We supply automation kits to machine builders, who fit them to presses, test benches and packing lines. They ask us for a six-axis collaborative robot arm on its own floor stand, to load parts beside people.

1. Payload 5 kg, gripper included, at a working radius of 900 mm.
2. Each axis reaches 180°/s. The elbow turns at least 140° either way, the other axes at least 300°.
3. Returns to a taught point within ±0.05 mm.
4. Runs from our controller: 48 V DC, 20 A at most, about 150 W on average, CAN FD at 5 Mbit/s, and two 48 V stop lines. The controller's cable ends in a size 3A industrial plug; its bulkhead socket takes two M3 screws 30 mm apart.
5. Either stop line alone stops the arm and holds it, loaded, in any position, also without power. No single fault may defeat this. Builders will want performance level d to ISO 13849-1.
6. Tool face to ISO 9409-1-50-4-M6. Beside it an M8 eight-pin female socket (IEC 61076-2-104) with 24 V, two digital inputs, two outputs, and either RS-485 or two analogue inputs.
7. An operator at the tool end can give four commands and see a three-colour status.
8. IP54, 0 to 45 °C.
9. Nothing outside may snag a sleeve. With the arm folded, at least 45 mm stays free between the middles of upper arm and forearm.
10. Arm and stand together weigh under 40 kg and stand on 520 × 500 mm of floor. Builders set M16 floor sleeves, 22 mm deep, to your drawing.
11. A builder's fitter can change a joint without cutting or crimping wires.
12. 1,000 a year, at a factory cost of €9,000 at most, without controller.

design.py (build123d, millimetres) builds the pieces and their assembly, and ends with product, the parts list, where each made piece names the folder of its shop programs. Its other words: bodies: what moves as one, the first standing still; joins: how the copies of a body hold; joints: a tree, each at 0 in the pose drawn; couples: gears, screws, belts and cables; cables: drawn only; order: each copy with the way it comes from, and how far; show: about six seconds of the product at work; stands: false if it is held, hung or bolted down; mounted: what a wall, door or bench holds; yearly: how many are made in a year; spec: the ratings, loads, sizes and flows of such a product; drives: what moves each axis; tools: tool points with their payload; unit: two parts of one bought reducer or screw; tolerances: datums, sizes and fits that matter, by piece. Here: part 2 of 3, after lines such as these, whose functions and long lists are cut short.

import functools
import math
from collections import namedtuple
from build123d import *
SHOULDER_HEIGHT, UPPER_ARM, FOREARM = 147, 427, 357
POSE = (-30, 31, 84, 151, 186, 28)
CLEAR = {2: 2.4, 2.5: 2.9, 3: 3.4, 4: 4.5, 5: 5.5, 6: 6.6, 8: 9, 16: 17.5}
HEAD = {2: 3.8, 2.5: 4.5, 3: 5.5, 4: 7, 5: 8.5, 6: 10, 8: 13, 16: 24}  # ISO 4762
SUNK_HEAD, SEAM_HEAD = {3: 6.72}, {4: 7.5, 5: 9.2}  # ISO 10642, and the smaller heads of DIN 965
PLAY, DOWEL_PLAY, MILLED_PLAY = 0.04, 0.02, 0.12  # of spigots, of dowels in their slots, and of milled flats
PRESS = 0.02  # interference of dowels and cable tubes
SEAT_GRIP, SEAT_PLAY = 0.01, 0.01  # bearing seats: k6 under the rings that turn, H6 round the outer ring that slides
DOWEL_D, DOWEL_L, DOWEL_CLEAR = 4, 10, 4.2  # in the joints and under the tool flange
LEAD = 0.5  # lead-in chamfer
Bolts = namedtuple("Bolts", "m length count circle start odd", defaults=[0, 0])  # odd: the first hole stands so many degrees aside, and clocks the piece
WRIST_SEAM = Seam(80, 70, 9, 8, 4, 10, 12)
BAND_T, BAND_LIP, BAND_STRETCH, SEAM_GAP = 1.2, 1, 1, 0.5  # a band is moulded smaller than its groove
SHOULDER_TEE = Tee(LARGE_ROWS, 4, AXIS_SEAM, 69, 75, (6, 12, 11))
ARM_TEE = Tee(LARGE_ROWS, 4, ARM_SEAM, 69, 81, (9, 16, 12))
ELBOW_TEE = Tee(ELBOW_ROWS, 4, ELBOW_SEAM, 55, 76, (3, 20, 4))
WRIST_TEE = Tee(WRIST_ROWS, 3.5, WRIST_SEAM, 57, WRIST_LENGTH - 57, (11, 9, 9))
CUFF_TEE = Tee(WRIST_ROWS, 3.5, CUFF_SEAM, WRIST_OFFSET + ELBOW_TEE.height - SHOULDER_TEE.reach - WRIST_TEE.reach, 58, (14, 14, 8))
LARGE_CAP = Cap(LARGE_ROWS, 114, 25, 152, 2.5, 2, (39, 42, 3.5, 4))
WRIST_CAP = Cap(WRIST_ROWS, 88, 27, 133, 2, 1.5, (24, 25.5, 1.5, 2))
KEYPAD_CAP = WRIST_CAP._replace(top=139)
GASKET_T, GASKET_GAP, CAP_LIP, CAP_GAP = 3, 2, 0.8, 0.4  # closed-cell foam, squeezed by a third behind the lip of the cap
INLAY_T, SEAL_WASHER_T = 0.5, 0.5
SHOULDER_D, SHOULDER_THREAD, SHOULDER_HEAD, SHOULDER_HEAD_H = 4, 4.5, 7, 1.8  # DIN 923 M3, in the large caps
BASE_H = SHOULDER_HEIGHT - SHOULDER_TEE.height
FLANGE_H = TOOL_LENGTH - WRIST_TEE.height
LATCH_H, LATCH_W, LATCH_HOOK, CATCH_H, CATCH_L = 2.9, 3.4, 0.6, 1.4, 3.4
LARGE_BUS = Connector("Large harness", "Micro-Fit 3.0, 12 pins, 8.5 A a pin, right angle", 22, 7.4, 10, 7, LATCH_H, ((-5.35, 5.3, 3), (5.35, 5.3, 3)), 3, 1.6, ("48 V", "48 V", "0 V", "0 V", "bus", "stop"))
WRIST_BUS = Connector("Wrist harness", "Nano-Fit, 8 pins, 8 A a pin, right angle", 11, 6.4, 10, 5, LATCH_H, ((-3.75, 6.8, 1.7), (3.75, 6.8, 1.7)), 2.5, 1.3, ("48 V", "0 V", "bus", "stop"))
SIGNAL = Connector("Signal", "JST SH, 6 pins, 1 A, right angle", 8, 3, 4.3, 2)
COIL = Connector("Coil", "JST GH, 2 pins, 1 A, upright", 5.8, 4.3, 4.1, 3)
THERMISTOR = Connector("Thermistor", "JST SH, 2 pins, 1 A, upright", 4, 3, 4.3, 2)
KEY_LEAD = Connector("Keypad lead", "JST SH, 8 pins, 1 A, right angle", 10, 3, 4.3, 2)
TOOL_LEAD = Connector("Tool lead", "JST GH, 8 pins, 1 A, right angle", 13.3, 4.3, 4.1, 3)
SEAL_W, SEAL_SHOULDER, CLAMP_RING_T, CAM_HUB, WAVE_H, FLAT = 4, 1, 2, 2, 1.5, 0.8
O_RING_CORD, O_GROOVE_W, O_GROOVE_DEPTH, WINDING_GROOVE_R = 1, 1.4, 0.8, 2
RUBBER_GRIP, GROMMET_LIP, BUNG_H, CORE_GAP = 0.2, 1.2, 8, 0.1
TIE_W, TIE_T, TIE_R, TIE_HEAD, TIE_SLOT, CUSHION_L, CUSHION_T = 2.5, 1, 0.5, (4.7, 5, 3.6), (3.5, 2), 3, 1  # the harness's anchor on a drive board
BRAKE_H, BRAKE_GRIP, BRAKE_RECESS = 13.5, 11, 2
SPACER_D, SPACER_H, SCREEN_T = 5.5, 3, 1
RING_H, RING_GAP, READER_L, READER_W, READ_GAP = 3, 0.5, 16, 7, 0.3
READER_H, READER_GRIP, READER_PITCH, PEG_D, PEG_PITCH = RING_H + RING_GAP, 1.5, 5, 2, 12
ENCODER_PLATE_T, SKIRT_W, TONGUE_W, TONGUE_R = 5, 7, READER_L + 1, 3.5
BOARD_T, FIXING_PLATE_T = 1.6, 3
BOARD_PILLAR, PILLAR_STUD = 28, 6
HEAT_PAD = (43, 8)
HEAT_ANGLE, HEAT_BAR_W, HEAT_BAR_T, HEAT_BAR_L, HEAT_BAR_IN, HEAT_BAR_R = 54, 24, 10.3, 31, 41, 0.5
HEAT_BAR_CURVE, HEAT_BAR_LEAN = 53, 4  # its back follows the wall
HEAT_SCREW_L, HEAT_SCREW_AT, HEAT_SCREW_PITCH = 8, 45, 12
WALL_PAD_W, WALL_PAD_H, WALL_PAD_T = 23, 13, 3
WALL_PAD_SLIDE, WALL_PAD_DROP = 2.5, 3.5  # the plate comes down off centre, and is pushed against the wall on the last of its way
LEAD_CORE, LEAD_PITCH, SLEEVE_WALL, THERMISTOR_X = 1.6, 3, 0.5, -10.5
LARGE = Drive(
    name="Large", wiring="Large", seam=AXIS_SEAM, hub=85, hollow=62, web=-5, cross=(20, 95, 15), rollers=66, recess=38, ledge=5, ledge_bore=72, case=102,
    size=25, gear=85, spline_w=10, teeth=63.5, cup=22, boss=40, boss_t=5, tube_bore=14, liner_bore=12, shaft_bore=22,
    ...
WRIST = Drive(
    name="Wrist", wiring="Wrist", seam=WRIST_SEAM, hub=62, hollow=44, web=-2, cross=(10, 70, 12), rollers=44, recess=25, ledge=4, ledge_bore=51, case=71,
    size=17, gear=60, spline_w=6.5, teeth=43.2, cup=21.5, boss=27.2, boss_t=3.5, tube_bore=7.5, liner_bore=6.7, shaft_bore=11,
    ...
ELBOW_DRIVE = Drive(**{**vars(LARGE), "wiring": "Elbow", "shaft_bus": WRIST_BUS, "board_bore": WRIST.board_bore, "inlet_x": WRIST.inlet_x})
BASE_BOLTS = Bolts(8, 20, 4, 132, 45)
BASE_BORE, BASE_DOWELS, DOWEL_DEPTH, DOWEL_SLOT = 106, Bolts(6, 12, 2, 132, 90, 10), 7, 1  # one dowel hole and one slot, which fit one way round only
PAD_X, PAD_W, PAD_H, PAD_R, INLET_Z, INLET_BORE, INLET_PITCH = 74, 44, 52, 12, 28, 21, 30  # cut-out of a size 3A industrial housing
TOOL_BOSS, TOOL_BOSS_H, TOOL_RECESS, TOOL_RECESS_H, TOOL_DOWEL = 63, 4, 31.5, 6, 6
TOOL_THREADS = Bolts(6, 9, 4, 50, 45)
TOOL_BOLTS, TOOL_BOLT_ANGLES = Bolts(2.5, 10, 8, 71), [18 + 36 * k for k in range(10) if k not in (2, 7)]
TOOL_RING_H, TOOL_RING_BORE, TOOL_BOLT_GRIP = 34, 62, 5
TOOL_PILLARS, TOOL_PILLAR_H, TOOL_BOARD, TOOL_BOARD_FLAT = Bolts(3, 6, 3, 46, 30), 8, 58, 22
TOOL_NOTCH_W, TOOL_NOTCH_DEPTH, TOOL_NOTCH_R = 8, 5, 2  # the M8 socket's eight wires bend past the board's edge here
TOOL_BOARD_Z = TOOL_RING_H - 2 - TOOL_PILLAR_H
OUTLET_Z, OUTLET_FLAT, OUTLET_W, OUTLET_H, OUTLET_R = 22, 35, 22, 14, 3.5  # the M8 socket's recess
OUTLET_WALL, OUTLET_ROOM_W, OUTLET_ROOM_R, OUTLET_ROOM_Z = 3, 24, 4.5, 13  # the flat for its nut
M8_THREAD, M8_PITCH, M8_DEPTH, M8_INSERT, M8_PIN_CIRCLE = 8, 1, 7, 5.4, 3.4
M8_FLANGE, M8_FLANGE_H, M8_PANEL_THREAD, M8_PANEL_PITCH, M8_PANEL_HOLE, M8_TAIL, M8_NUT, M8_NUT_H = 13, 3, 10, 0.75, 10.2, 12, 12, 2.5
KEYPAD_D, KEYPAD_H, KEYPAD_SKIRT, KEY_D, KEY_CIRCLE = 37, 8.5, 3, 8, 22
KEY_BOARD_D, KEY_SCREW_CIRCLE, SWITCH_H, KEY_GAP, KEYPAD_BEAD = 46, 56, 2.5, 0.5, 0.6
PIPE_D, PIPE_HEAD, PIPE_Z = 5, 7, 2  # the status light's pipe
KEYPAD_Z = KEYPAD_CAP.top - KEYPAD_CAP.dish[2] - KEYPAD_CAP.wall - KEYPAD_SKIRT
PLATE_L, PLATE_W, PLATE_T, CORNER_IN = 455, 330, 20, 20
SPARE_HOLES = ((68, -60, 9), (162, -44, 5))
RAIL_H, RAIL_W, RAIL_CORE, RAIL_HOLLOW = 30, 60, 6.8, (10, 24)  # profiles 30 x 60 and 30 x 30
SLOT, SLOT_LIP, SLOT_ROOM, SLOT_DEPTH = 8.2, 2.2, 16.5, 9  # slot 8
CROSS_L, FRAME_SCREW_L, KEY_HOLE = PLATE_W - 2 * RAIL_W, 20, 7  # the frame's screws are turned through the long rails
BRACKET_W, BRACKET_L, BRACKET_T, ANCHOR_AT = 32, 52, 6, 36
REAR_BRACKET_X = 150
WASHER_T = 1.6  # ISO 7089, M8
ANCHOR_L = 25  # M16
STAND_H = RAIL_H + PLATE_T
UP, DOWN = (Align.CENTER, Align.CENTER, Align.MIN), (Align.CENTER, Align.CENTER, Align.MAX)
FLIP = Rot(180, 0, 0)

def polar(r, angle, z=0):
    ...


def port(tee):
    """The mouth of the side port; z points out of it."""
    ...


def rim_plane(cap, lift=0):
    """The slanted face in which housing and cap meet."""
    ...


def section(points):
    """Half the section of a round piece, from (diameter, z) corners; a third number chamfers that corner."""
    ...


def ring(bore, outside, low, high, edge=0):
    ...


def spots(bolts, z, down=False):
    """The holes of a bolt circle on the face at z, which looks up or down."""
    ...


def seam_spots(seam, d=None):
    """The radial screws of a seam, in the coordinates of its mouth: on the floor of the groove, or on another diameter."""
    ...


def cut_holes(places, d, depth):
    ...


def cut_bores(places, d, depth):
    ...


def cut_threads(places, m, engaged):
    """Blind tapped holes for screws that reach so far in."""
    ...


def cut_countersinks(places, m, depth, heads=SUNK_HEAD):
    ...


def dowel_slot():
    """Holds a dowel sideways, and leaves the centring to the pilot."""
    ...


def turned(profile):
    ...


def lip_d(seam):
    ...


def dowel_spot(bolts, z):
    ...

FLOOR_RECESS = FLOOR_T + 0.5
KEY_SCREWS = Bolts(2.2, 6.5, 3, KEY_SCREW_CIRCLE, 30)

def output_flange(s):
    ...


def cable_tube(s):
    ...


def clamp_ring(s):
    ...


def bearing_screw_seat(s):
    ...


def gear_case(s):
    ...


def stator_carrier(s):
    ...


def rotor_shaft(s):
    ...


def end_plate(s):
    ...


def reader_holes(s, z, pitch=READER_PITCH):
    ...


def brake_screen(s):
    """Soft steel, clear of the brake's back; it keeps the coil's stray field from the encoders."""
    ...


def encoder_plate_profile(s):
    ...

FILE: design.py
def encoder_plate(s):
    """Stands on the brake, apart from the cap's pillars. Its bearing centres it on the cable tube, and reamed holes set both readers' gaps."""
    with BuildPart() as part:
        revolve(section(encoder_plate_profile(s)), Axis.Z)
        with Locations((0, -s.ring / 2, s.z_plate)):
            Box(s.brake, s.brake, s.z_plate - s.z_skirt, align=(Align.CENTER, Align.MAX, Align.MAX), mode=Mode.SUBTRACT)
        with BuildSketch(Plane.XY.offset(s.z_plate)):  # leaves a tongue for the readers
            with Locations(*((side * (TONGUE_W + s.brake) / 2, -(s.ring + s.brake) / 2) for side in (-1, 1))):
                RectangleRounded(s.brake, s.brake, TONGUE_R)
        extrude(amount=ENCODER_PLATE_T, mode=Mode.SUBTRACT)
        cut_bores(spots(s.brake_bolts, s.z_plate_top), CLEAR[s.brake_bolts.m], s.z_plate_top - s.z_skirt)
        cut_bores(reader_holes(s, s.z_plate_top), CLEAR[2], ENCODER_PLATE_T)
        cut_bores(reader_holes(s, s.z_plate_top, PEG_PITCH), PEG_D, ENCODER_PLATE_T)
    return part.part


def cut_peg_holes(sockets):
    for c, where in sockets.values():
        for aside, along, d in c.pegs:
            cut_holes([Pos((where * Pos(aside, 0, along)).position)], d, 10)


def cushion_size(bus):
    """Width and height of the rubber sleeve round a harness, where that is tied to the board."""
    pitch = bus.core + CORE_GAP
    return len(bus.pairs) * pitch + 2 * CUSHION_T, bus.high / 2 + pitch + CUSHION_T


def tie_span(bus):
    """From leg to leg of the cable tie."""
    return cushion_size(bus)[0] - 2 * RUBBER_GRIP + TIE_T


HEAT_SIDE = Rot(0, 0, HEAT_ANGLE)
HEAT_SCREWS = [Pos(HEAT_SCREW_AT, side * HEAT_SCREW_PITCH / 2, 0) for side in (-1, 1)]
HEAT_BAR_AT = Pos(HEAT_BAR_IN, 0, 0) * Rot(0, -HEAT_BAR_LEAN, 0)
HEAT_BAR_HOLES = [HEAT_BAR_AT.inverse() * spot for spot in HEAT_SCREWS]


def drive_board(s):
    with BuildPart() as part:
        with BuildSketch():
            Circle(s.board / 2)
            Circle(s.board_bore / 2, mode=Mode.SUBTRACT)
            with Locations((s.notch_x + 10, 0)):  # the harness goes down to the side port here
                RectangleRounded(20, s.port_bus.wide + 1, 2, mode=Mode.SUBTRACT)
            with Locations((s.tie_x, 0)):
                with GridLocations(0, tie_span(s.shaft_bus), 1, 2):
                    SlotOverall(*TIE_SLOT, mode=Mode.SUBTRACT)
            if s.cooled:
                with Locations(HEAT_SIDE * Pos(HEAT_BAR_IN - WALL_PAD_SLIDE - 0.3 + 10, 0)):
                    RectangleRounded(20, HEAT_BAR_W + 2, 2, mode=Mode.SUBTRACT)
        extrude(amount=BOARD_T)
        cut_holes(spots(s.pillars, 0), 3.2, 5)
        cut_peg_holes(board_sockets(s))
    return part.part


def fixing_plate(s):
    """Carries the cap, and at J1 to J3 leads the bridge's heat to the heat bar. It is open over both harness plugs and over the capacitors."""
    with BuildPart() as part:
        with BuildSketch():
            Circle(s.board / 2)
            Circle(s.window / 2, mode=Mode.SUBTRACT)
            with Locations((s.window_x + s.board / 2, 0)):
                RectangleRounded(s.board, s.port_bus.wide + 3, 3, mode=Mode.SUBTRACT)
            with Locations(*s.capacitors):
                Circle(s.capacitor_hole / 2, mode=Mode.SUBTRACT)
        extrude(amount=FIXING_PLATE_T)
        cut_countersinks(spots(s.pillars, FIXING_PLATE_T), s.pillars.m, 5)
        cut_holes(spots(s.cap_bolts, 0), s.cap_bolts.m, 5)
        if s.cooled:
            cut_holes([HEAT_SIDE * spot for spot in HEAT_SCREWS], CLEAR[3], 5)
    return part.part


def make_heat_bar():
    """Its upper end is mitred, so that it leans with the housing's wall."""
    with BuildPart() as part:
        with BuildSketch(Plane.XY.offset(-HEAT_BAR_L)) as outline:
            with Locations((HEAT_BAR_T - HEAT_BAR_CURVE, 0)):
                Circle(HEAT_BAR_CURVE)
            Rectangle(HEAT_BAR_CURVE, HEAT_BAR_W, align=(Align.MIN, Align.CENTER), mode=Mode.INTERSECT)
            fillet(outline.vertices().filter_by(lambda v: abs(v.Y) > 1), HEAT_BAR_R)
        extrude(amount=HEAT_BAR_L + 1)
        split(bisect_by=Plane(Rot(0, HEAT_BAR_LEAN, 0)), keep=Keep.BOTTOM)
        cut_threads(HEAT_BAR_HOLES, 3, HEAT_SCREW_L - FIXING_PLATE_T)
    return part.part


def make_large_output_flange():
    return output_flange(LARGE)


def make_wrist_output_flange():
    return output_flange(WRIST)


def make_large_cable_tube():
    return cable_tube(LARGE)


def make_wrist_cable_tube():
    return cable_tube(WRIST)


def make_large_clamp_ring():
    return clamp_ring(LARGE)


def make_wrist_clamp_ring():
    return clamp_ring(WRIST)


def make_large_gear_case():
    return gear_case(LARGE)


def make_wrist_gear_case():
    return gear_case(WRIST)


def make_large_stator_carrier():
    return stator_carrier(LARGE)


def make_wrist_stator_carrier():
    return stator_carrier(WRIST)


def make_large_rotor_shaft():
    return rotor_shaft(LARGE)


def make_wrist_rotor_shaft():
    return rotor_shaft(WRIST)


def make_large_end_plate():
    return end_plate(LARGE)


def make_wrist_end_plate():
    return end_plate(WRIST)


def make_large_brake_screen():
    return brake_screen(LARGE)


def make_wrist_brake_screen():
    return brake_screen(WRIST)


def make_large_encoder_plate():
    return encoder_plate(LARGE)


def make_wrist_encoder_plate():
    return encoder_plate(WRIST)


def make_large_drive_board():
    return drive_board(LARGE)


def make_elbow_drive_board():
    return drive_board(ELBOW_DRIVE)


def make_wrist_drive_board():
    return drive_board(WRIST)


def make_large_fixing_plate():
    return fixing_plate(LARGE)


def make_wrist_fixing_plate():
    return fixing_plate(WRIST)


# ================================================================ tool flange and keypad
OUTLET = Location(Plane((0, OUTLET_FLAT, OUTLET_Z), x_dir=(1, 0, 0), z_dir=(0, 1, 0)))
FLANGE_DOWEL = Rot(0, 0, 90) * dowel_spot(TOOL_BOLTS, TOOL_RING_H)  # clocks the flange on its housing


def tool_bolts(z):
    return [Pos(polar(TOOL_BOLTS.circle / 2, a, z)) for a in TOOL_BOLT_ANGLES]


def tool_housing_profile():
    seam, floor = WRIST_SEAM, WRIST_SEAM.d - 2 * BAND_T
    return [(seam.spigot, 0, LEAD), (lip_d(seam), 0), (lip_d(seam), BAND_LIP), (floor, BAND_LIP), (floor, BAND_LIP + seam.band), (seam.d, BAND_LIP + seam.band), (seam.d, TOOL_RING_H),
            (TOOL_RING_BORE, TOOL_RING_H, LEAD), (TOOL_RING_BORE, seam.depth), (seam.spigot, seam.depth)]


def make_tool_housing():
    with BuildPart() as part:
        revolve(section(tool_housing_profile()), Axis.Z)
        cut_countersinks([FLIP * spot for spot in seam_spots(WRIST_SEAM)], WRIST_SEAM.m, 5, SEAM_HEAD)
        cut_bores([FLANGE_DOWEL], DOWEL_D - PRESS, DOWEL_L / 2)
        cut_threads(tool_bolts(TOOL_RING_H), TOOL_BOLTS.m, TOOL_BOLTS.length - TOOL_BOLT_GRIP)
        with BuildSketch(Plane(OUTLET)):
            RectangleRounded(OUTLET_W, OUTLET_H, OUTLET_R)
        extrude(amount=10, mode=Mode.SUBTRACT)
        with BuildSketch(Plane.XY.offset(OUTLET_ROOM_Z)):
            RectangleRounded(OUTLET_ROOM_W, OUTLET_FLAT - OUTLET_WALL, OUTLET_ROOM_R, align=(Align.CENTER, Align.MIN))
        extrude(amount=TOOL_RING_H, mode=Mode.SUBTRACT)
        cut_bores([OUTLET], M8_PANEL_HOLE, OUTLET_WALL)
    return part.part


def tool_flange_profile():
    low, shoulder = TOOL_RING_H - 2, FLANGE_H - TOOL_BOSS_H
    return [(0, low), (TOOL_RING_BORE - PLAY, low, LEAD), (TOOL_RING_BORE - PLAY, TOOL_RING_H), (WRIST_SEAM.d, TOOL_RING_H), (WRIST_SEAM.d, shoulder, LEAD), (TOOL_BOSS, shoulder), (TOOL_BOSS, FLANGE_H, LEAD),
            (TOOL_RECESS, FLANGE_H, LEAD), (TOOL_RECESS, FLANGE_H - TOOL_RECESS_H), (0, FLANGE_H - TOOL_RECESS_H)]


def make_tool_flange():
    with BuildPart() as part:
        revolve(section(tool_flange_profile()), Axis.Z)
        cut_threads(spots(TOOL_THREADS, FLANGE_H), TOOL_THREADS.m, TOOL_THREADS.length)
        cut_bores([Pos(0, TOOL_THREADS.circle / 2, FLANGE_H)], TOOL_DOWEL, 7)
        add(FLANGE_DOWEL * FLIP * dowel_slot(), mode=Mode.SUBTRACT)
        cut_bores(tool_bolts(FLANGE_H - TOOL_BOSS_H), CLEAR[TOOL_BOLTS.m], FLANGE_H)
        cut_bores(tool_bolts(FLANGE_H), 5, FLANGE_H - TOOL_RING_H - TOOL_BOLT_GRIP)
        cut_threads(spots(TOOL_PILLARS, TOOL_RING_H - 2, down=True), TOOL_PILLARS.m, PILLAR_STUD)
    return part.part


def make_tool_board():
    with BuildPart() as part:
        with BuildSketch():
            Circle(TOOL_BOARD / 2)
            with Locations((0, TOOL_BOARD_FLAT + 10)):
                Rectangle(TOOL_BOARD, 20, mode=Mode.SUBTRACT)
            with Locations((0, TOOL_BOARD_FLAT)):
                RectangleRounded(TOOL_NOTCH_W, 2 * TOOL_NOTCH_DEPTH, TOOL_NOTCH_R, mode=Mode.SUBTRACT)
        extrude(amount=BOARD_T)
        cut_holes(spots(TOOL_PILLARS, 0), 3.2, 5)
        cut_peg_holes(TOOL_SOCKETS)
    return part.part


KEYS, KEY_PIPS = Bolts(KEY_D, 1, 4, KEY_CIRCLE), Bolts(1.6, BOARD_T, 2, KEYPAD_D + 1)


def keypad_skin():
    with BuildPart() as skin:
        revolve(section([(0, 0), (KEYPAD_D + 5, 0), (KEYPAD_D + 5, KEYPAD_SKIRT), (KEYPAD_D, KEYPAD_SKIRT), (KEYPAD_D, KEYPAD_H, 1), (0, KEYPAD_H)]), Axis.Z)
        revolve(section(ring(KEYPAD_D + 2, KEYPAD_D + 4, KEYPAD_SKIRT - 1, KEYPAD_SKIRT + KEYPAD_BEAD, 0.25)), Axis.Z)  # seals against the cap
        with Locations(*spots(KEYS, KEYPAD_H)):  # four keys round the status light
            Cone(KEYS.m / 2, KEYS.m / 2 - 0.5, KEYS.length, align=UP)
        with Locations(*spots(KEY_PIPS, 0)):  # locate it on its board
            Cylinder(KEY_PIPS.m / 2, KEY_PIPS.length, align=DOWN)
    return skin.part


def keypad_room():
    with BuildPart() as room:
        Cylinder(KEYPAD_D / 2 - 1.5, KEYPAD_H - 1.5, align=UP)
        with Locations(*spots(KEYS, SWITCH_H + KEY_GAP)):
            Cone(1.5, 2, KEYPAD_H, align=UP, mode=Mode.SUBTRACT)
        with Locations((0, 0, KEYPAD_H / 2)):  # a collar grips and seals the light pipe
            Cone(PIPE_D / 2 + 1.2, PIPE_D / 2 + 1.5, KEYPAD_H / 2, align=UP, mode=Mode.SUBTRACT)
        Cylinder((PIPE_D - RUBBER_GRIP) / 2, KEYPAD_H, align=UP)
    return room.part


def make_keypad():
    with BuildPart() as part:
        add(keypad_skin())
        add(keypad_room(), mode=Mode.SUBTRACT)
    return part.part


def make_keypad_board():
    with BuildPart() as part:
        with BuildSketch() as outline:
            Circle(KEY_BOARD_D / 2)
            with PolarLocations(KEY_SCREW_CIRCLE / 4, KEY_SCREWS.count, KEY_SCREWS.start):
                SlotCenterToCenter(KEY_SCREW_CIRCLE / 2, 8)
            fillet(outline.vertices().filter_by(lambda v: abs(math.hypot(v.X, v.Y) - KEY_BOARD_D / 2) < 0.01 and abs(v.Y) > 0.01), 1.5)
        extrude(amount=BOARD_T)
        cut_holes(spots(KEY_SCREWS, 0), 2.7, 5)
        cut_holes(spots(KEY_PIPS, 0), KEY_PIPS.m + 0.1, 5)
    return part.part


# ================================================================ bought parts
def cap_screw(m, length):
    """ISO 4762"""
    with BuildPart() as screw:
        revolve(section([(0, -length), (m, -length, 0.1 * m), (m, 0), (HEAD[m], 0), (HEAD[m], m, 0.08 * m), (0, m)]), Axis.Z)
        with BuildSketch(Plane.XY.offset(m)):
            RegularPolygon(0.4 * m, 6, major_radius=False)
        extrude(amount=-0.55 * m, mode=Mode.SUBTRACT)
    return screw.part


def sunk_screw(m, length, heads=SUNK_HEAD):
    """ISO 10642 or DIN 965"""
    with BuildPart() as screw:
        revolve(section([(0, -length), (m, -length, 0.1 * m), (m, (m - heads[m]) / 2), (heads[m], 0), (0, 0)]), Axis.Z)
        with BuildSketch():
            RegularPolygon(m / 3, 6, major_radius=False)
        extrude(amount=-0.44 * m, mode=Mode.SUBTRACT)
    return screw.part


def frame_screw():
    """ISO 7380"""
    with BuildPart() as screw:
        revolve(section([(0, -FRAME_SCREW_L), (8, -FRAME_SCREW_L, 0.6), (8, 0), (14, 0), (14, 0.7), (12.7, 1.8), (9.7, 3.3), (5.8, 4.4), (0, 4.4)]), Axis.Z)
        with BuildSketch(Plane.XY.offset(4.4)):
            RegularPolygon(2.5, 6, major_radius=False)
        extrude(amount=-2.6, mode=Mode.SUBTRACT)
    return screw.part


def shoulder_screw(length):
    """DIN 923. Its shoulder is tightened on the fixing plate, so the cap's plastic bears only the gasket's push."""
    with BuildPart() as screw:
        tip = -length - SHOULDER_THREAD
        revolve(section([(0, tip), (3, tip, 0.3), (3, -length), (SHOULDER_D, -length), (SHOULDER_D, 0), (SHOULDER_HEAD, 0), (SHOULDER_HEAD, SHOULDER_HEAD_H, 0.3), (0, SHOULDER_HEAD_H)]), Axis.Z)
        with Locations((0, 0, SHOULDER_HEAD_H)):
            Box(SHOULDER_HEAD, 0.8, SHOULDER_HEAD_H / 2, align=DOWN, mode=Mode.SUBTRACT)
    return screw.part


def tapping_screw():
    return turned([(0, -6.5), (0.4, -6.5), (2.2, -4.7), (2.2, 0), (4.2, 0), (4.2, 1.8, 0.7), (0, 1.8)])


def dowel(d, length):
    return turned([(0, 0), (d, 0, 0.1 * d), (d, length, 0.1 * d), (0, length)])


def pillar_thread(length):
    return min(length - 2, PILLAR_STUD + 1)


def pillar(length):
    with BuildPart() as part:
        with BuildSketch():
            RegularPolygon(2.75, 6, major_radius=False)
        extrude(amount=length)
        Cylinder(1.5, PILLAR_STUD, align=DOWN)
        cut_bores([Pos(0, 0, length)], 3, pillar_thread(length))
    return part.part


def ball_ring(size, outer):
    """One ring of a sealed ball bearing; the balls are one ridge on the outer ring, which runs in the inner ring's track"""
    bore, outside, width = size
    land, ball, middle = bore + (outside - bore) / 3, (outside - bore) / 14, width / 2
    track = lambda d: [(d, middle + ball), (d - 2 * ball, middle), (d, middle - ball)]
    if outer:
        lip = outside - (outside - bore) / 1.9
        return turned([(land + 0.1, 0.3), (lip, 0.3), (lip, 0), (outside, 0, 0.3), (outside, width, 0.3), (lip, width), (lip, width - 0.3), (land + 0.1, width - 0.3), *track(land + 0.1)])
    return turned([(land, 0), (bore, 0, 0.3), (bore, width, 0.3), (land, width), *track(land)])


def wave_washer(s):
    """As fitted. It preloads both rotor bearings with 1.5 times the cam's thrust at peak torque."""
    def wave(r):
        return Edge.make_spline([polar(r, a, (WAVE_H - s.wave_t) * (1 + math.cos(math.radians(4 * a))) / 2) for a in range(0, 360, 9)], periodic=True)
    with BuildPart() as washer:
        extrude(Face.make_surface_from_curves(wave(s.rear[1] / 2 - 2.7), wave(s.rear[1] / 2 - 0.2)), s.wave_t, dir=(0, 0, 1))
    return washer.part


def lip_seal(shaft, outside):
    return turned([(outside + RUBBER_GRIP, 0), (outside + RUBBER_GRIP, SEAL_W), (outside - 2.4, SEAL_W), (outside - 2.4, 1), (shaft + 3, 1), (shaft + 1.6, 3), (shaft - 0.2, 2.6), (shaft + 1.2, 0)])


def cable_liner(s):
    return turned(ring(s.liner_bore, s.tube_bore - 0.1, s.web, s.z_ring + RING_H + 0.5))


def cable_bung(s):
    """Slit from one side. It squeezes the cores of a harness in two rows, and turns them with the output."""
    with BuildPart() as part:
        Cylinder(s.liner_bore / 2 + RUBBER_GRIP, BUNG_H, align=UP)
        with Locations((-len(s.shaft_bus.pairs) * (s.shaft_bus.core + CORE_GAP) / 2, 0, 0)):
            Box(s.board, 2 * (s.shaft_bus.core - RUBBER_GRIP), BUNG_H, align=(Align.MIN, Align.CENTER, Align.MIN), mode=Mode.SUBTRACT)
    return part.part


def board_grommet(s):
    """Keeps the cores off the edge of the board's bore."""
    bore, lip, top = s.board_bore, s.board_bore + 2 * GROMMET_LIP, BOARD_T + GROMMET_LIP
    return turned([(bore - 2, -GROMMET_LIP, 0.4), (lip, -GROMMET_LIP, 0.4), (lip, 0), (bore, 0), (bore, BOARD_T), (lip, BOARD_T), (lip, top, 0.4), (bore - 2, top, 0.4)])


def harness_sleeve(bus):
    """As fitted, round two rows of cores."""
    wide, high = cushion_size(bus)
    with BuildPart() as part:
        with BuildSketch(Plane.YZ):
            RectangleRounded(wide, high, CUSHION_T, align=(Align.CENTER, Align.MIN))
            with Locations((0, bus.high / 2)):
                Rectangle(wide - 2 * CUSHION_T, 2 * (bus.core - RUBBER_GRIP), mode=Mode.SUBTRACT)
        extrude(amount=CUSHION_L / 2, both=True)
    return part.part


def harness_tie(bus):
    """Drawn tight through two slots, it clamps the harness flat on the board past the bend, so neither twist nor pull reaches the plug."""
    wide, high = tie_span(bus) - TIE_T, BOARD_T + cushion_size(bus)[1] - RUBBER_GRIP
    with BuildPart() as part:
        with BuildSketch(Plane.YZ):
            with Locations((0, high / 2 - BOARD_T)):
                RectangleRounded(wide + 2 * TIE_T, high + 2 * TIE_T, TIE_R + TIE_T)
                RectangleRounded(wide, high, TIE_R, mode=Mode.SUBTRACT)
        extrude(amount=TIE_W / 2, both=True)
        with Locations((0, 0, high - BOARD_T)):
            Box(*TIE_HEAD, align=UP)
    return part.part


def lead_sleeve(s):
    """Potted into the end winding, round the phase and thermistor leads."""
    return turned(ring(s.sleeve - 2 * SLEEVE_WALL, s.sleeve, s.z_stack_top + s.winding, s.z_rim + 1))


def o_ring(s):
    with BuildPart() as part:
        Torus((s.gear - O_RING_CORD) / 2, O_RING_CORD / 2)
    return part.part


def thermal_pad():
    """As fitted, pressed over the bridge's transistors."""
    with BuildPart() as part:
        Box(*HEAT_PAD, LARGE.plate_pillar, align=UP)
    return part.part


def wall_pad():
    """On the foot of the heat bar, at its free thickness; the wall squeezes it by a quarter."""
    arc = math.degrees(WALL_PAD_W / HEAT_BAR_CURVE)
    with BuildPart() as part:
        with BuildSketch(Plane.XZ.rotated((0, 0, -arc / 2))):
            with Locations((HEAT_BAR_CURVE, -HEAT_BAR_L)):
                Rectangle(WALL_PAD_T, WALL_PAD_H, align=Align.MIN)
        revolve(axis=Axis.Z, revolution_arc=arc)
    return part.part


def light_pipe():
    top = KEYPAD_H + KEYS.length
    return turned([(0, PIPE_Z), (PIPE_D, PIPE_Z, 0.3), (PIPE_D, KEYPAD_H), (PIPE_HEAD, KEYPAD_H), (PIPE_HEAD, top, 0.5), (0, top)])


def cross_outer_ring(s):
    _, outside, width = s.cross
    track, vee = s.rollers + 0.5, 0.28 * width
    with BuildPart() as part:
        revolve(section([(track, 0), (outside, 0, LEAD), (outside, width, LEAD), (track, width), (track, width / 2 + vee), (track + 2 * vee, width / 2), (track, width / 2 - vee)]), Axis.Z)
        cut_holes(spots(s.bearing_bolts, 0), CLEAR[s.bearing_bolts.m], width)
        cut_holes(spots(s.bearing_bolts, 0), 2 * s.bearing_bolts.m, bearing_screw_seat(s) - s.z_bearing)
        add(dowel_spot(s.bearing_bolts, width) * dowel_slot(), mode=Mode.SUBTRACT)
    return part.part


def cross_inner_ring(s):
    """The crossed rollers are one ridge on this ring"""
    bore, _, width = s.cross
    track, vee = s.rollers - 0.5, 0.28 * width + 0.25
    with BuildPart() as part:
        revolve(section([(s.recess, 0, LEAD), (track, 0), (track, width / 2 - vee), (track + 2 * vee, width / 2), (track, width / 2 + vee), (track, width), (bore, width), (bore, 4, LEAD), (s.recess, 4)]), Axis.Z)
        for bolts in (s.output_bolts, s.cup_bolts):
            cut_holes(spots(bolts, 0), bolts.m, width)
        add(dowel_spot(s.output_bolts, 0) * FLIP * dowel_slot(), mode=Mode.SUBTRACT)
    return part.part


def circular_spline(s):
    with BuildPart() as part:
        revolve(section(ring(s.teeth + 0.1, s.gear - SEAT_PLAY, 0, s.spline_w, LEAD)), Axis.Z)
        cut_holes(spots(s.spline_bolts, 0), CLEAR[s.spline_bolts.m], s.spline_w)
    return part.part


def flexspline(s):
    outside, inside, top = s.teeth - 0.4, s.teeth - 2, s.cup + s.spline_w
    with BuildPart() as part:
        revolve(section([(s.cross[0], 0, LEAD), (s.boss, 0), (s.boss, 1.5), (outside, 1.5, 2), (outside, top), (inside, top), (inside, 2.3, 1.6), (s.boss, 2.3), (s.boss, s.boss_t), (s.cross[0], s.boss_t)]), Axis.Z)
        cut_holes(spots(s.cup_bolts, 0), CLEAR[s.cup_bolts.m], s.boss_t)
    return part.part


def wave_generator(s):
    top, race, outside = CAM_HUB + s.spline_w, 0.84 * s.teeth, s.teeth - 2.3
    with BuildPart() as part:
        revolve(section([(s.cam_bore - 2, 0), (s.front[0], 0), (s.front[0], CAM_HUB), (outside, CAM_HUB, LEAD), (outside, top), (race + 3, top), (race + 3, top - 2), (race - 3, top - 2), (race - 3, top),
                         (s.cam_bore, top, LEAD), (s.cam_bore, 1), (s.cam_bore - 2, 1)]), Axis.Z)
        cut_holes(spots(s.cam_bolts, 0), CLEAR[s.cam_bolts.m], top)
    return part.part


def stator_stack(s):
    with BuildPart() as part:
        revolve(section(ring(s.air_gap, s.gear + s.shrink, 0, s.stack, LEAD)), Axis.Z)
        with PolarLocations(s.air_gap / 2, 18):
            Box(2.4, 1.2, s.stack, align=UP, mode=Mode.SUBTRACT)
    return part.part


def end_winding(s):
    with BuildPart() as part:
        inside, outside = s.air_gap + 2.6, s.gear - 2 * s.stack_rim
        revolve(section([(inside, 0), (outside, 0), (outside, s.winding, 1.2), (inside, s.winding, 1.2)]), Axis.Z)
        with Locations((0, 0, s.winding)):
            with PolarLocations((inside + outside) / 4, 18):
                Box(12, 1, 1.5 * s.winding, mode=Mode.SUBTRACT)
    return part.part


def magnet_rotor(s):
    with BuildPart() as part:
        revolve(section(ring(s.rotor_bore, s.air_gap - 1.2, -1, s.stack + 1, LEAD)), Axis.Z)
        with PolarLocations(s.air_gap / 2, 20):
            Box(6, 0.5, 3 * s.stack, mode=Mode.SUBTRACT)
    return part.part


def brake_body(s):
    """Friction flange, armature, springs and coil."""
    bore, room = s.brake_seat + 6, s.brake_bolts.circle - 5
    with BuildPart() as part:
        revolve(section([(bore, 0), (s.brake - PLAY, 0, LEAD), (s.brake - PLAY, BRAKE_H, LEAD), (bore, BRAKE_H), (bore, 3.6), (room, 3.6), (room, 1.4), (bore, 1.4)]), Axis.Z)
        cut_holes(spots(s.brake_bolts, 0), CLEAR[s.brake_bolts.m], BRAKE_H)
        cut_bores(spots(s.brake_bolts, BRAKE_H), SPACER_D + 0.2, BRAKE_H - BRAKE_GRIP)
    return part.part


def brake_disc(s):
    hub, disc = s.brake_seat + 5, s.brake_bolts.circle - 6
    with BuildPart() as part:
        revolve(section([(0, 0.5), (hub, 0.5), (hub, 1.5), (disc, 1.5), (disc, 3.5), (hub, 3.5), (hub, BRAKE_H), (0, BRAKE_H)]), Axis.Z)
        with BuildSketch():
            Circle(s.brake_seat / 2)
            Rectangle(s.brake_seat - 2 * (FLAT - MILLED_PLAY), s.brake, mode=Mode.INTERSECT)
        extrude(amount=2 * BRAKE_H, mode=Mode.SUBTRACT)
    return part.part


def puller_threads(s, bore):
    return Bolts(3, RING_H, 2, (bore + s.ring) / 2)


def encoder_ring(s, bore):
    """Bonded against a shoulder with retaining compound; its ferritic steel grows as the shaft does. Warmed, it is drawn off by a puller in its two threads."""
    with BuildPart() as part:
        revolve(section([(bore, 0), (s.ring, 0, 0.2), (s.ring, RING_H, 0.2), (bore, RING_H, 0.2)]), Axis.Z)
        cut_bores(spots(puller_threads(s, bore), RING_H), puller_threads(s, bore).m, RING_H)
    return part.part


def reader(tapped):
    """Two pegs locate it. The screws pass through the upper reader and the plate into the lower one."""
    with BuildPart() as part:
        with BuildSketch():
            RectangleRounded(READER_L, READER_W, 1)
        extrude(amount=READER_H)
        with Locations((0, 0, READER_H)):
            with GridLocations(READER_PITCH, 0, 2, 1):
                if tapped:
                    Hole(1)
                else:
                    CounterBoreHole(CLEAR[2] / 2, HEAD[2] / 2 + 0.2, READER_H - READER_GRIP)
        with GridLocations(PEG_PITCH, 0, 2, 1):
            add(turned([(0, -PEG_D), (PEG_D - PLAY, -PEG_D, 0.3), (PEG_D - PLAY, 0), (0, 0)]))
    return part.part


def socket(c):
    """The plug comes from +z, and a rib keys it. Its latch hooks behind the catch on the +y side; a small plug's barb catches in a window."""
    with BuildPart() as part:
        Box(c.wide, c.high, c.long, align=UP)
        with Locations((0, 0, 1)):
            Box(c.wide - 1.2, c.high - 1.2, c.long, align=UP, mode=Mode.SUBTRACT)
        with Locations((c.wide / 5, 0.6 - c.high / 2, 0)):
            Box(0.6, 0.8, c.long, align=UP)
        if c.latch:
            with BuildSketch(Plane.YZ):
                with Locations((c.high / 2, c.long)):
                    Polygon((0, 0), (0, -CATCH_L), (CATCH_H, -CATCH_L), (CATCH_H, 0.6 - CATCH_L), align=None)
            extrude(amount=CATCH_H / 2, both=True)
        else:
            with Locations((0, c.high / 2, c.long - 1)):
                Box(2.2, 1.4, 1.6, align=DOWN, mode=Mode.SUBTRACT)
    return part.part


def plug(c):
    with BuildPart() as part:
        with Locations((0, 0, 1)):
            Box(c.wide - 1.3, c.high - 1.3, c.long, align=UP)
        with Locations((c.wide / 5, 0.6 - c.high / 2, 0)):
            Box(0.8, 1, 2 * c.long, align=UP, mode=Mode.SUBTRACT)
        with Locations((0, 0, c.long + 0.1)):
            Box(c.wide - 0.6, c.high - 0.6, c.out - 0.1, align=UP)
        with BuildSketch(Plane.YZ):
            with Locations((c.high / 2, c.long)):
                if c.latch:  # a rocker on a post: the hook in front, the thumb's end behind
                    under, hook = CATCH_H + 0.3, -CATCH_L - 0.05
                    Polygon((c.latch, hook - 2), (c.latch, c.out), (under, c.out), (under, 3), (-0.3, 3), (-0.3, 2), (under, 2), (under, hook), (CATCH_H - LATCH_HOOK, hook), (under, hook - 2), align=None)
                else:
                    Polygon((-0.65, -2.4), (-0.25, -1.05), (-0.65, -1.05), align=None)
        extrude(amount=LATCH_W / 2 if c.latch else 1, both=True)
    return part.part


def tool_socket():
    """Goes in from outside, with a seal under its flange, and is drawn tight by a nut inside."""
    floor = M8_FLANGE_H - M8_DEPTH
    with BuildPart() as part:
        revolve(section([(0, -M8_TAIL), (M8_PANEL_THREAD, -M8_TAIL, LEAD), (M8_PANEL_THREAD, 0), (M8_FLANGE, 0), (M8_FLANGE, M8_FLANGE_H, LEAD), (M8_THREAD, M8_FLANGE_H), (M8_THREAD, floor),
                         (M8_INSERT, floor), (M8_INSERT, M8_FLANGE_H, 0.2), (0, M8_FLANGE_H)]), Axis.Z)
        with BuildSketch(Plane.XY.offset(floor)):  # eight contacts and the keyway
            Circle(0.35)
            with PolarLocations(M8_PIN_CIRCLE / 2, 7, 270):
                Circle(0.35)
            with Locations((0, M8_INSERT / 2)):
                Rectangle(0.8, 1)
        extrude(amount=M8_DEPTH, mode=Mode.SUBTRACT)
    return part.part


def tool_socket_nut():
    with BuildPart() as nut:
        with BuildSketch():
            RegularPolygon(M8_NUT / 2, 6, major_radius=False)
            Circle(M8_PANEL_THREAD / 2, mode=Mode.SUBTRACT)
        extrude(amount=M8_NUT_H)
    return nut.part


def base_socket():
    """Bulkhead housing with its locking lever and its open lid."""
    with BuildPart() as part:
        with BuildSketch():
            RectangleRounded(40, 28, 5)
        extrude(amount=4)
        with BuildSketch():
            RectangleRounded(23, 23, 3)
        extrude(amount=24)
        with Locations((0, 13, 8)):
            Box(20, 8, 5, align=UP)
        with Locations((0, 15.5, 8)):
            Box(20, 3, 30, align=UP)
        with Locations((14, -7, 10)):
            Box(12, 6, 5, align=UP)
        with BuildSketch(Plane.YZ.offset(19)):
            with Locations((-3, 21)):
                RectangleRounded(27, 27, 4)
        extrude(amount=14)
        with BuildSketch(Plane.YZ.offset(22)):
            with Locations((-3, 21)):
                RectangleRounded(23, 23, 3)
        extrude(amount=14, mode=Mode.SUBTRACT)
        with Locations((0, 14, 35)):
            Box(8, 1.6, 3, align=UP)  # the lever's catch
        with GridLocations(INLET_PITCH, 0, 2, 1):
            Hole(CLEAR[3] / 2, 4)
    return part.part


def base_plug():
    """Hood and gland of the controller cable."""
    with BuildPart() as part:
        for z, side, corner in ((17, 27, 4), (42, 27, 4), (68, 24, 10)):
            with BuildSketch(Plane.XY.offset(z)):
                RectangleRounded(side, side, corner)
        loft(ruled=True)
        with BuildSketch():
            RectangleRounded(23.1, 23.1, 3)
        extrude(amount=24, mode=Mode.SUBTRACT)
        with Locations((0, 14, 34.95)):
            Box(9, 2, 4, align=UP, mode=Mode.SUBTRACT)
        revolve(section([(0, 68), (20, 68), (20, 90, 3), (0, 90)]), Axis.Z)
        for z, high in ((68, 4), (76, 9)):
            with BuildSketch(Plane.XY.offset(z)):
                RegularPolygon(11, 6, major_radius=False)
            extrude(amount=high)
        with Locations((0, 0, 87)):  # the cable clamp and its two screws
            Box(30, 8, 6)
            with Locations(*(Pos(side * 12, 4, 0) * Rot(-90, 0, 0) for side in (-1, 1))):
                add(cap_screw(3, 6))
    return part.part

def slot_nut():
    with BuildPart() as nut:
        with BuildSketch(Plane.YZ):
            Polygon((-6.75, 0), (-6.75, -4), (-4.35, -6.4), (4.35, -6.4), (6.75, -4), (6.75, 0), (3.9, 0), (3.9, 1.2), (-3.9, 1.2), (-3.9, 0), align=None)
        extrude(amount=10, both=True)
        Hole(4, 10)
    return nut.part


# ================================================================ stand
CORNER_SCREWS = [Pos(x * (PLATE_L / 2 - CORNER_IN), y * (PLATE_W - RAIL_H) / 2, 0) for y in (-1, 1) for x in (-1, 1)]


def make_stand_plate():
    with BuildPart() as part:
        Box(PLATE_L, PLATE_W, PLATE_T, align=DOWN)
        cut_bores(CORNER_SCREWS, CLEAR[8], PLATE_T)
        cut_bores(spots(BASE_BOLTS, 0), BASE_BOLTS.m, PLATE_T)
        cut_bores(spots(BASE_DOWELS, 0), BASE_DOWELS.m - PRESS, PLATE_T)
        for x, y, d in SPARE_HOLES:
            cut_bores([Pos(x, y, 0)], d, PLATE_T)
    return part.part


def rail_outline(wide):
    """Corners of a slotted profile."""
    slot = [(-SLOT / 2, 0), (-SLOT / 2, SLOT_LIP), (-SLOT_ROOM / 2, SLOT_LIP), (-SLOT_ROOM / 2, SLOT_LIP + 3), (-4.5, SLOT_DEPTH)]
    slot += [(-along, deep) for along, deep in slot[::-1]]
    corners = []
    for turn, (long, across) in enumerate([(wide, RAIL_H), (RAIL_H, wide)] * 2):
        middles = (-RAIL_H / 2, RAIL_H / 2) if long == RAIL_W else (0,)
        side = [(1.2 - long / 2, 0), *((middle + along, deep) for middle in middles for along, deep in slot), (long / 2 - 1.2, 0)]
        corners += [complex(along, deep - across / 2) * 1j ** turn for along, deep in side]
    return [(p.real, p.imag) for p in corners]


KEY_HOLES = [Location((side * (PLATE_L - RAIL_H) / 2, -RAIL_W / 2, 0), (90, 0, 0)) for side in (-1, 1)]


def make_stand_rail():
    with BuildPart() as part:
        with BuildSketch(Plane.YZ):
            Polygon(*rail_outline(RAIL_W), align=None)
            with GridLocations(RAIL_H, 0, 2, 1):
                Circle(RAIL_CORE / 2, mode=Mode.SUBTRACT)
            Rectangle(*RAIL_HOLLOW, mode=Mode.SUBTRACT)
        extrude(amount=PLATE_L / 2, both=True)
        cut_bores(KEY_HOLES, KEY_HOLE, RAIL_W)
    return part.part


CROSS_ENDS = [Location((side * CROSS_L / 2, 0, 0), (0, 90 * side, 0)) for side in (-1, 1)]


def make_cross_rail():
    with BuildPart() as part:
        with BuildSketch(Plane.YZ):
            Polygon(*rail_outline(RAIL_H), align=None)
            Circle(RAIL_CORE / 2, mode=Mode.SUBTRACT)
        extrude(amount=CROSS_L / 2, both=True)
        cut_bores(CROSS_ENDS, 8, FRAME_SCREW_L)
    return part.part


def make_floor_bracket():
    """The upright leg lies against the rail at y = 0."""
    with BuildPart() as part:
        with BuildSketch():
            Rectangle(BRACKET_W, ANCHOR_AT, align=(Align.CENTER, Align.MIN))
            with Locations((0, ANCHOR_AT)):
                Circle(BRACKET_L - ANCHOR_AT)
                Circle(CLEAR[16] / 2, mode=Mode.SUBTRACT)
        extrude(amount=BRACKET_T)
        Box(BRACKET_W, BRACKET_T, RAIL_H, align=(Align.CENTER, Align.MIN, Align.MIN))
        cut_holes([Location((0, 0, RAIL_H / 2), (90, 0, 0))], CLEAR[8], BRACKET_T)
    return part.part


# ================================================================ where everything stands
# The stand lies on the foundation at SLAB, and its anchor screws go into sleeves in that; z = 0 is put at their tips
SLAB = Pos(0, 0, ANCHOR_L - BRACKET_T)
FOOT = SLAB * Pos(0, 0, STAND_H)
J1 = FOOT * Pos(0, 0, BASE_H) * Rot(0, 0, POSE[0] - 90)
J2 = J1 * port(SHOULDER_TEE) * Rot(0, 0, POSE[1])
J3 = J2 * Pos(UPPER_ARM, 0, 0) * Rot(0, 0, 180)
ELBOW = J2 * Pos(UPPER_ARM, 0, 0) * Rot(0, 0, POSE[2]) * FLIP
J4 = ELBOW * Pos(FOREARM, 0, ELBOW_TEE.height - CUFF_TEE.height) * Rot(0, 0, 180)
J5 = J4 * Rot(0, 0, -POSE[3]) * port(WRIST_TEE).inverse()
J6 = J5 * Rot(0, 0, POSE[4]) * port(WRIST_TEE).inverse()
TOOL = J6 * Rot(0, 0, POSE[5]) * FLIP

# An axis: its drive, the place and link of its housing, the place and link of the mouth that its output is screwed into, its angle as drawn, its travel either way from zero,
# and the angle at which the harness lies in that mouth.
Joint = namedtuple("Joint", "name drive tee housing cap at link mouth driven angle travel slit", defaults=[0])
JOINTS = (
    Joint("J1 base", LARGE, SHOULDER_TEE, "Shoulder housing", LARGE_CAP, J1, "shoulder", FOOT * Pos(0, 0, BASE_H), "base", POSE[0], 360, 90),
    Joint("J2 shoulder", LARGE, ARM_TEE, "Arm housing", LARGE_CAP, J2, "upper arm", J1 * port(SHOULDER_TEE), "shoulder", POSE[1] - 90, 360),
    Joint("J3 elbow", ELBOW_DRIVE, ARM_TEE, "Arm housing", LARGE_CAP, J3, "upper arm", ELBOW * FLIP, "forearm", POSE[2], 160, 90),
    Joint("J4 wrist 1", WRIST, CUFF_TEE, "Forearm housing", WRIST_CAP, J4, "forearm", J5 * port(WRIST_TEE), "wrist 1", POSE[3] - 270, 360),
    Joint("J5 wrist 2", WRIST, WRIST_TEE, "Wrist housing", WRIST_CAP, J5, "wrist 1", J6 * port(WRIST_TEE), "wrist 2", POSE[4] - 270, 360),
    Joint("J6 wrist 3", WRIST, WRIST_TEE, "Wrist housing", KEYPAD_CAP, J6, "wrist 2", TOOL * FLIP, "tool", POSE[5], 360, 90))
LINKS = ("base", "shoulder", "upper arm", "forearm", "wrist 1", "wrist 2", "tool")


def lying(c, x, y, way, top=True):
    """A right-angle socket on a board: its back at x, y, its mouth toward the angle way."""
    up = Vector(0, 0, 1 if top else -1)
    return c, Location(Plane(Vector(x, y, BOARD_T * top) + up * c.high / 2, x_dir=up.cross(polar(1, way)), z_dir=polar(1, way)))


def board_sockets(s):
    """The sockets of a drive board, in its coordinates. The latch of the motor's plug faces outward, where a finger reaches it."""
    back = READER_L / 2 + 11 + SIGNAL.out + SIGNAL.long
    return {"shaft": lying(s.shaft_bus, s.inlet_x, 0, 0), "port": lying(s.port_bus, s.outlet_x, 0, 0), "thermistor": (THERMISTOR, Pos(THERMISTOR_X, s.sleeve_y, 0) * FLIP),
            "motor": (s.phases, Pos(0, s.sleeve_y, 0) * Rot(0, 180, 0)), "brake": (COIL, Pos(polar(s.brake / 2 + 6.5, s.coil_angle)) * FLIP),
            "motor encoder": lying(SIGNAL, -back, s.reader_y, 0, top=False), "output encoder": lying(SIGNAL, back, s.reader_y, 180, top=False)}


KEYPAD_LINK = lying(KEY_LEAD, -22, -18, 0)  # every wrist board has its pads; the socket is soldered in at J6 only
KEY_BOARD_SOCKET = lying(KEY_LEAD, 4, 18, 270, top=False)
TOOL_SOCKETS = {"bus": lying(WRIST_BUS, -22, -4, 0), "lead": lying(TOOL_LEAD, 0, 6, 90)}
TOOL_BOARD_AT = TOOL * Pos(0, 0, TOOL_BOARD_Z) * Rot(0, 180, 0)
BASE_LEAD = LARGE_BUS, Pos(0, 0, FLOOR_RECESS - BOARD_T) * lying(LARGE_BUS, -28, 0, 0)[1]  # the inner end of the base socket's lead
KEY_BOARD_AT = J6 * Pos(0, 0, KEYPAD_Z - BOARD_T)

PLACES, BODIES, JOINS, CABLES, UNITS = {}, {link: [] for link in LINKS}, [], [], {}


def place(name, body, *where):
    """Lists copies of a piece on a body, and gives their names."""
    known = PLACES.setdefault(name, [])
    names = [f"{name}-{len(known) + k + 1}" for k in range(len(where))]
    known += where
    BODIES.setdefault(body, []).extend(names)
    return names


def copies(name, piece):
    return [where * piece for where in PLACES[name]]


def xyz(vector):
    return [round(v, 6) for v in vector]


def step(names, at, side=1, travel=160):
    """One step of the assembly, along the z of at."""
    return {"put": names, "from": xyz(at.z_axis.direction * side), "travel": travel}


def group(name, steps, at, side=1, travel=180):
    return [{"group": name, "steps": steps}, step(["@" + name], at, side, travel)]


def join(one, other, how):
    JOINS.append([one[0], other[0], how])


def screwed(bolts, body, at, z, down=False, kind="Cap screw"):
    return step(place(f"{kind} M{bolts.m}x{bolts.length}", body, *(at * spot for spot in spots(bolts, z, down))), at, -1 if down else 1)


def seam_steps(seam, band, body, mouth):
    """The screws of a seam, and the band that is stretched over them."""
    screws = [step(place(f"Seam screw M{seam.m}x{seam.length}", body, mouth * spot), mouth * spot, travel=seam.length + 2) for spot in seam_spots(seam)]
    return [*screws, {"put": place(band, body, mouth * Pos(0, 0, -BAND_LIP - seam.band)), "in_place": "opened"}]


def board_steps(name, body, at, sockets):
    """A board with its sockets; and the steps in which the plugs go in."""
    # The plugs on a board's hidden side hang on leads with spare length, and go in while it is held before its place
    board = place(name, body, at)
    soldering, plugging = [{"put": board}], []
    for c, where in sockets:
        fixed, loose = place(f"{c.name} socket", body, at * where), place(f"{c.name} plug", body, at * where)
        join(fixed, board, "solder")
        join(loose, fixed, "snap")
        soldering.append(step(fixed, at, 1 if where.position.Z > 0 else -1, 20))
        plugging.append(step(loose, at * where, travel=c.long))
    return soldering, plugging


def ball_bearing(size, at, inner_body, outer_body):
    name = "Bearing {}x{}x{}".format(*size)
    return place(name + " inner ring", inner_body, at), place(name + " outer ring", outer_body, at)


def plate_steps(j):
    """The fixing plate, with the pads and the bar that lead the bridge's heat into the housing."""
    s, at = j.drive, j.at
    plate = place(f"{s.name} fixing plate", j.link, at * Pos(0, 0, s.z_fixing))
    if not s.cooled:
        return [step(plate, at)]
    side = at * Pos(0, 0, s.z_fixing) * HEAT_SIDE
    bridge_pad = place("Thermal pad", j.link, at * Pos(0, s.bridge[1], s.z_board + BOARD_T))
    bar, pad = place("Heat bar", j.link, side * HEAT_BAR_AT), place("Wall pad", j.link, side * HEAT_BAR_AT * Pos(HEAT_BAR_T - HEAT_BAR_CURVE, 0, 0))
    screws = place(f"Cap screw M3x{HEAT_SCREW_L}", j.link, *(side * spot * Pos(0, 0, FIXING_PLATE_T) for spot in HEAT_SCREWS))
    join(bridge_pad, plate, "glue")
    join(pad, bar, "glue")
    way_in = [xyz(side.z_axis.direction * WALL_PAD_DROP - side.x_axis.direction * WALL_PAD_SLIDE), xyz((side * HEAT_BAR_AT).z_axis.direction * 60)]
    return [step(bridge_pad, at), {"group": j.name + " plate", "steps": [{"put": plate}, step(bar, at, -1), step(screws, at), step(pad, side * Rot(0, 90, 0))]}, {"put": [f"@{j.name} plate"], "path": way_in}]


def joint_steps(j):
    """Places one joint, and gives the steps in which it is built on the bench."""
    s, at, out, rotor = j.drive, j.at, j.mouth, j.name + " rotor"
    fixed = lambda name, z=0, turn=Location(): place(f"{s.name} {name}", j.link, at * Pos(0, 0, z) * turn)
    spinning = lambda name, z=0: place(f"{s.name} {name}", rotor, at * Pos(0, 0, z))
    driven = lambda name, z=0: place(f"{s.name} {name}", j.driven, out * Pos(0, 0, z))
    pillars = lambda length, z: step(place(f"Pillar M3x{length}", j.link, *(at * spot for spot in spots(s.pillars, z))), at)

    shell = place(j.housing, j.link, at)
    outer, inner, conduit, cup = fixed("output bearing outer ring", s.z_bearing), driven("output bearing inner ring", s.z_bearing), driven("cable tube"), driven("flexspline", s.z_cup)
    output = [{"put": outer + inner}, step(conduit, at, -1), step(cup, at), step(driven("clamp ring", s.z_cup + s.boss_t), at), screwed(s.cup_bolts, j.driven, out, s.z_cup + s.boss_t + CLAMP_RING_T)]

    shaft, magnets, cam = spinning("rotor shaft"), spinning("motor rotor", s.z_stack), spinning("wave generator", s.z_cam)
    front, rear = (ball_bearing(size, at * Pos(0, 0, z), rotor, j.link) for size, z in ((s.front, s.z_front), (s.rear, s.z_rear)))
    steady = ball_bearing(s.inner, at * Pos(0, 0, s.z_plate_top - s.inner[2]), j.driven, j.link)
    carrier, plate, stator, grease_seal = fixed("stator carrier"), fixed("end plate"), fixed("motor stator", s.z_stack), fixed("grease seal", s.z_seal, FLIP)
    windings = fixed("motor winding", s.z_stack, FLIP) + fixed("motor winding", s.z_stack_top) + fixed("lead sleeve", 0, Pos(0, s.sleeve_y, 0))
    tube_seal = place(f"{s.name} tube seal", rotor, at * Pos(0, 0, s.z_cam + 1 + SEAL_W) * FLIP)
    motor = [
        {"put": carrier}, step(stator + windings, at), step(grease_seal, at, -1), {"put": fixed("O-ring", s.z_o_ring), "in_place": "opened"},
        *group(rotor, [{"put": shaft}, step(magnets, at, -1), step(front[0] + front[1], at, -1), step(rear[0] + rear[1], at)], at),
        step(fixed("wave washer", s.z_rear + s.rear[2]), at), step(plate, at),
        *group(j.name + " cam", [{"put": cam}, step(tube_seal, at)], at, -1), screwed(s.cam_bolts, rotor, at, s.z_cam, down=True)]

    mount, motor_ring, output_ring = fixed("encoder plate"), spinning("motor encoder ring", s.z_encoder - RING_H), driven("output encoder ring", s.z_ring)
    readers = [{"put": mount}, step(steady[0] + steady[1], at), step(fixed("motor encoder reader", s.z_plate, Pos(0, s.reader_y, 0) * FLIP), at, -1),
               step(fixed("output encoder reader", s.z_plate_top, Pos(0, s.reader_y, 0)), at), step(place("Cap screw M2x10", j.link, *(at * spot for spot in reader_holes(s, s.z_plate_top + READER_GRIP))), at)]
    feedback = [step(fixed("brake", s.z_brake) + spinning("brake disc", s.z_brake), at), step(place("Screen spacer", j.link, *(at * spot for spot in spots(s.brake_bolts, s.z_brake + BRAKE_GRIP))), at),
                step(fixed("brake screen", s.z_screen), at), step(motor_ring, at), *group(j.name + " readers", readers, at), screwed(s.brake_bolts, j.link, at, s.z_plate_top), step(output_ring, at)]
    case = [{"put": fixed("gear case")}, step(fixed("circular spline", s.z_spline), at), screwed(s.spline_bolts, j.link, at, s.z_gear)]

    ledge_pin = place("Joint dowel", j.link, at * dowel_spot(s.bearing_bolts, s.z_cup + (s.ledge - DOWEL_L) / 2))
    flange, flange_pin = driven("output flange"), place("Joint dowel", j.driven, out * dowel_spot(s.output_bolts, s.z_bearing - DOWEL_L / 2))
    seal, liner = fixed("output seal", s.z_bearing - SEAL_W), driven("cable liner")
    bung = place(f"{s.wiring} cable bung", j.driven, out * Pos(0, 0, s.web) * Rot(0, 0, j.slit))
    grommet = place("Large grommet" if s.shaft_bus is LARGE_BUS else "Wrist grommet", j.link, at * Pos(0, 0, s.z_board))
    sleeve, tie = (place(f"{s.shaft_bus.name} {name}", j.link, at * Pos(s.tie_x, 0, s.z_board + BOARD_T)) for name in ("sleeve", "tie"))
    soldering, (shaft_plug, port_plug, *plugging) = board_steps(f"{s.wiring} drive board", j.link, at * Pos(0, 0, s.z_board), [*board_sockets(s).values(), *[KEYPAD_LINK] * (j.cap == KEYPAD_CAP)])
    for one, other in ((front[0], shaft), (rear[0], shaft), (stator, carrier), (grease_seal, carrier), (tube_seal, cam), (seal, shell), (steady[1], mount), (bung, liner),
                       (conduit, inner), (ledge_pin, shell), (flange_pin, flange)):
        join(one, other, "press")
    for one, other in ((magnets, shaft), (liner, conduit), (motor_ring, shaft), (output_ring, conduit)):
        join(one, other, "glue")
    for other in (soldering[0]["put"], sleeve):
        join(tie, other, "tie")
    plug_way = [xyz(at.x_axis.direction * s.port_bus.long), xyz(at.z_axis.direction * 40)]
    UNITS[j.name] = {"housing": shell, "motor": stator + magnets, "gear": cam + cup, "port plug": {"put": port_plug["put"], "path": plug_way}}
    # Both faces of the ledge get flange sealant. The greased flexspline goes into the circular spline first; the cam is turned into it with the motor.
    return [{"put": shell}, step(ledge_pin, at, -1), *group(j.name + " case", case, at), *group(j.name + " output", output, at, -1), screwed(s.bearing_bolts, j.link, at, bearing_screw_seat(s), down=True),
            step(seal, at, -1), *group(j.name + " flange", [{"put": flange}, step(flange_pin, at)], at, -1), screwed(s.output_bolts, j.driven, out, s.web, down=True), step(liner, at, -1),
            *group(j.name + " motor", motor, at), screwed(s.tie_bolts, j.link, at, s.z_rim), *feedback,
            pillars(BOARD_PILLAR, s.z_rim), *group(j.name + " board", soldering + plugging, at), pillars(s.plate_pillar, s.z_board + BOARD_T),
            shaft_plug, {"put": grommet, "in_place": "opened"}, step(sleeve, at), {"put": tie, "in_place": "tied"}, step(bung, at, -1),
            *plate_steps(j), screwed(s.pillars, j.link, at, s.z_cap, kind="Sunk screw")]


def cap_steps(j):
    s, at = j.drive, j.at
    uphill = Pos(GASKET_GAP * math.tan(math.radians(j.cap.slant)), 0, 0)  # so that the gasket's top lies under the cap's land all round
    seal = step(place(f"{s.name} gasket", j.link, at * rim_plane(j.cap).location * uphill), at, travel=80)
    join(seal["put"], UNITS[j.name]["housing"], "glue")  # gaskets and inlays are self-adhesive
    if j.cap == LARGE_CAP:
        floor = j.cap.top - j.cap.dish[2]
        cap, inlay = place("Large cap", j.link, at), place("Cap inlay", j.link, at * Pos(0, 0, floor))
        join(inlay, cap, "glue")
        return [seal, step(cap, at, travel=80), step(place("Shoulder screw", j.link, *(at * spot for spot in spots(s.cap_bolts, s.z_cap + j.cap.wall))), at), step(inlay, at)]
    if j.cap == WRIST_CAP:
        cover = [step(place("Wrist cap", j.link, at), at, travel=80)]
    else:
        soldering, plugging = board_steps("Keypad board", j.link, KEY_BOARD_AT, [KEY_BOARD_SOCKET])
        keypad, pipe = (place(name, j.link, at * Pos(0, 0, KEYPAD_Z)) for name in ("Keypad", "Light pipe"))
        join(pipe, keypad, "press")
        cover = group("keypad cap", [
            {"put": place("Keypad cap", j.link, at)}, *group("keypad", [{"put": keypad}, step(pipe, at)], at, -1), *group("keypad board", soldering + plugging, at, -1),
            step(place("Tapping screw", j.link, *(KEY_BOARD_AT * spot for spot in spots(KEY_SCREWS, 0, down=True))), at, -1)], at, travel=80)
    washers = place("Sealing washer", j.link, *(at * spot for spot in spots(s.cap_bolts, s.z_cap + j.cap.wall)))
    return [seal, *cover, step(washers, at), screwed(s.cap_bolts, j.link, at, s.z_cap + j.cap.wall + SEAL_WASHER_T)]


def stand_steps():
    along = lambda x: Rot(0, math.copysign(90, x), 0)
    rails = place("Stand rail", "base", *(SLAB * Pos(0, side * (PLATE_W - RAIL_W) / 2, RAIL_H / 2) for side in (-1, 1)))
    crosses = []
    for side in (-1, 1):
        at = SLAB * Pos(side * (PLATE_L - RAIL_H) / 2, 0, RAIL_H / 2) * Rot(0, 0, 90)
        crosses.append([{"put": place("Cross rail", "base", at)}, *(step(place("Frame screw", "base", at * end * Pos(0, 0, SLOT_LIP)), at * end) for end in CROSS_ENDS)])
    steps = [*crosses[0], step(rails, along(1)), *group("cross rail", crosses[1], along(1))]
    for corner in CORNER_SCREWS:
        x, y, _ = corner.position
        face = SLAB * (Pos(x, -PLATE_W / 2, 0) * Rot(0, 0, 180) if y < 0 else Pos(math.copysign(REAR_BRACKET_X, x), PLATE_W / 2, 0))
        outward = face * Pos(0, 0, RAIL_H / 2) * Rot(-90, 0, 0)
        steps += [step(place("Slot nut", "base", outward * Pos(0, 0, -SLOT_LIP), SLAB * corner * Pos(0, 0, RAIL_H - SLOT_LIP)), along(x)),
                  step(place("Floor bracket", "base", face), outward), step(place("Washer M8", "base", outward * Pos(0, 0, BRACKET_T)), outward),
                  step(place("Cap screw M8x16", "base", outward * Pos(0, 0, BRACKET_T + WASHER_T)), outward)]
    plate = place("Stand plate", "base", FOOT)
    steps.append(step(plate, FOOT))
    pins = place("Dowel", "base", *(FOOT * spot for spot in spots(BASE_DOWELS, -BASE_DOWELS.length / 2)))
    JOINS.extend([pin, plate[0], "press"] for pin in pins)
    anchors = [bracket * Pos(0, ANCHOR_AT, BRACKET_T) for bracket in PLACES["Floor bracket"]]
    return [*steps, step(place("Washer M8", "base", *(FOOT * spot for spot in CORNER_SCREWS)), FOOT), step(place("Cap screw M8x30", "base", *(FOOT * spot * Pos(0, 0, WASHER_T) for spot in CORNER_SCREWS)), FOOT),
            step(place("Anchor screw", "base", *anchors), FOOT), step(pins, FOOT)]
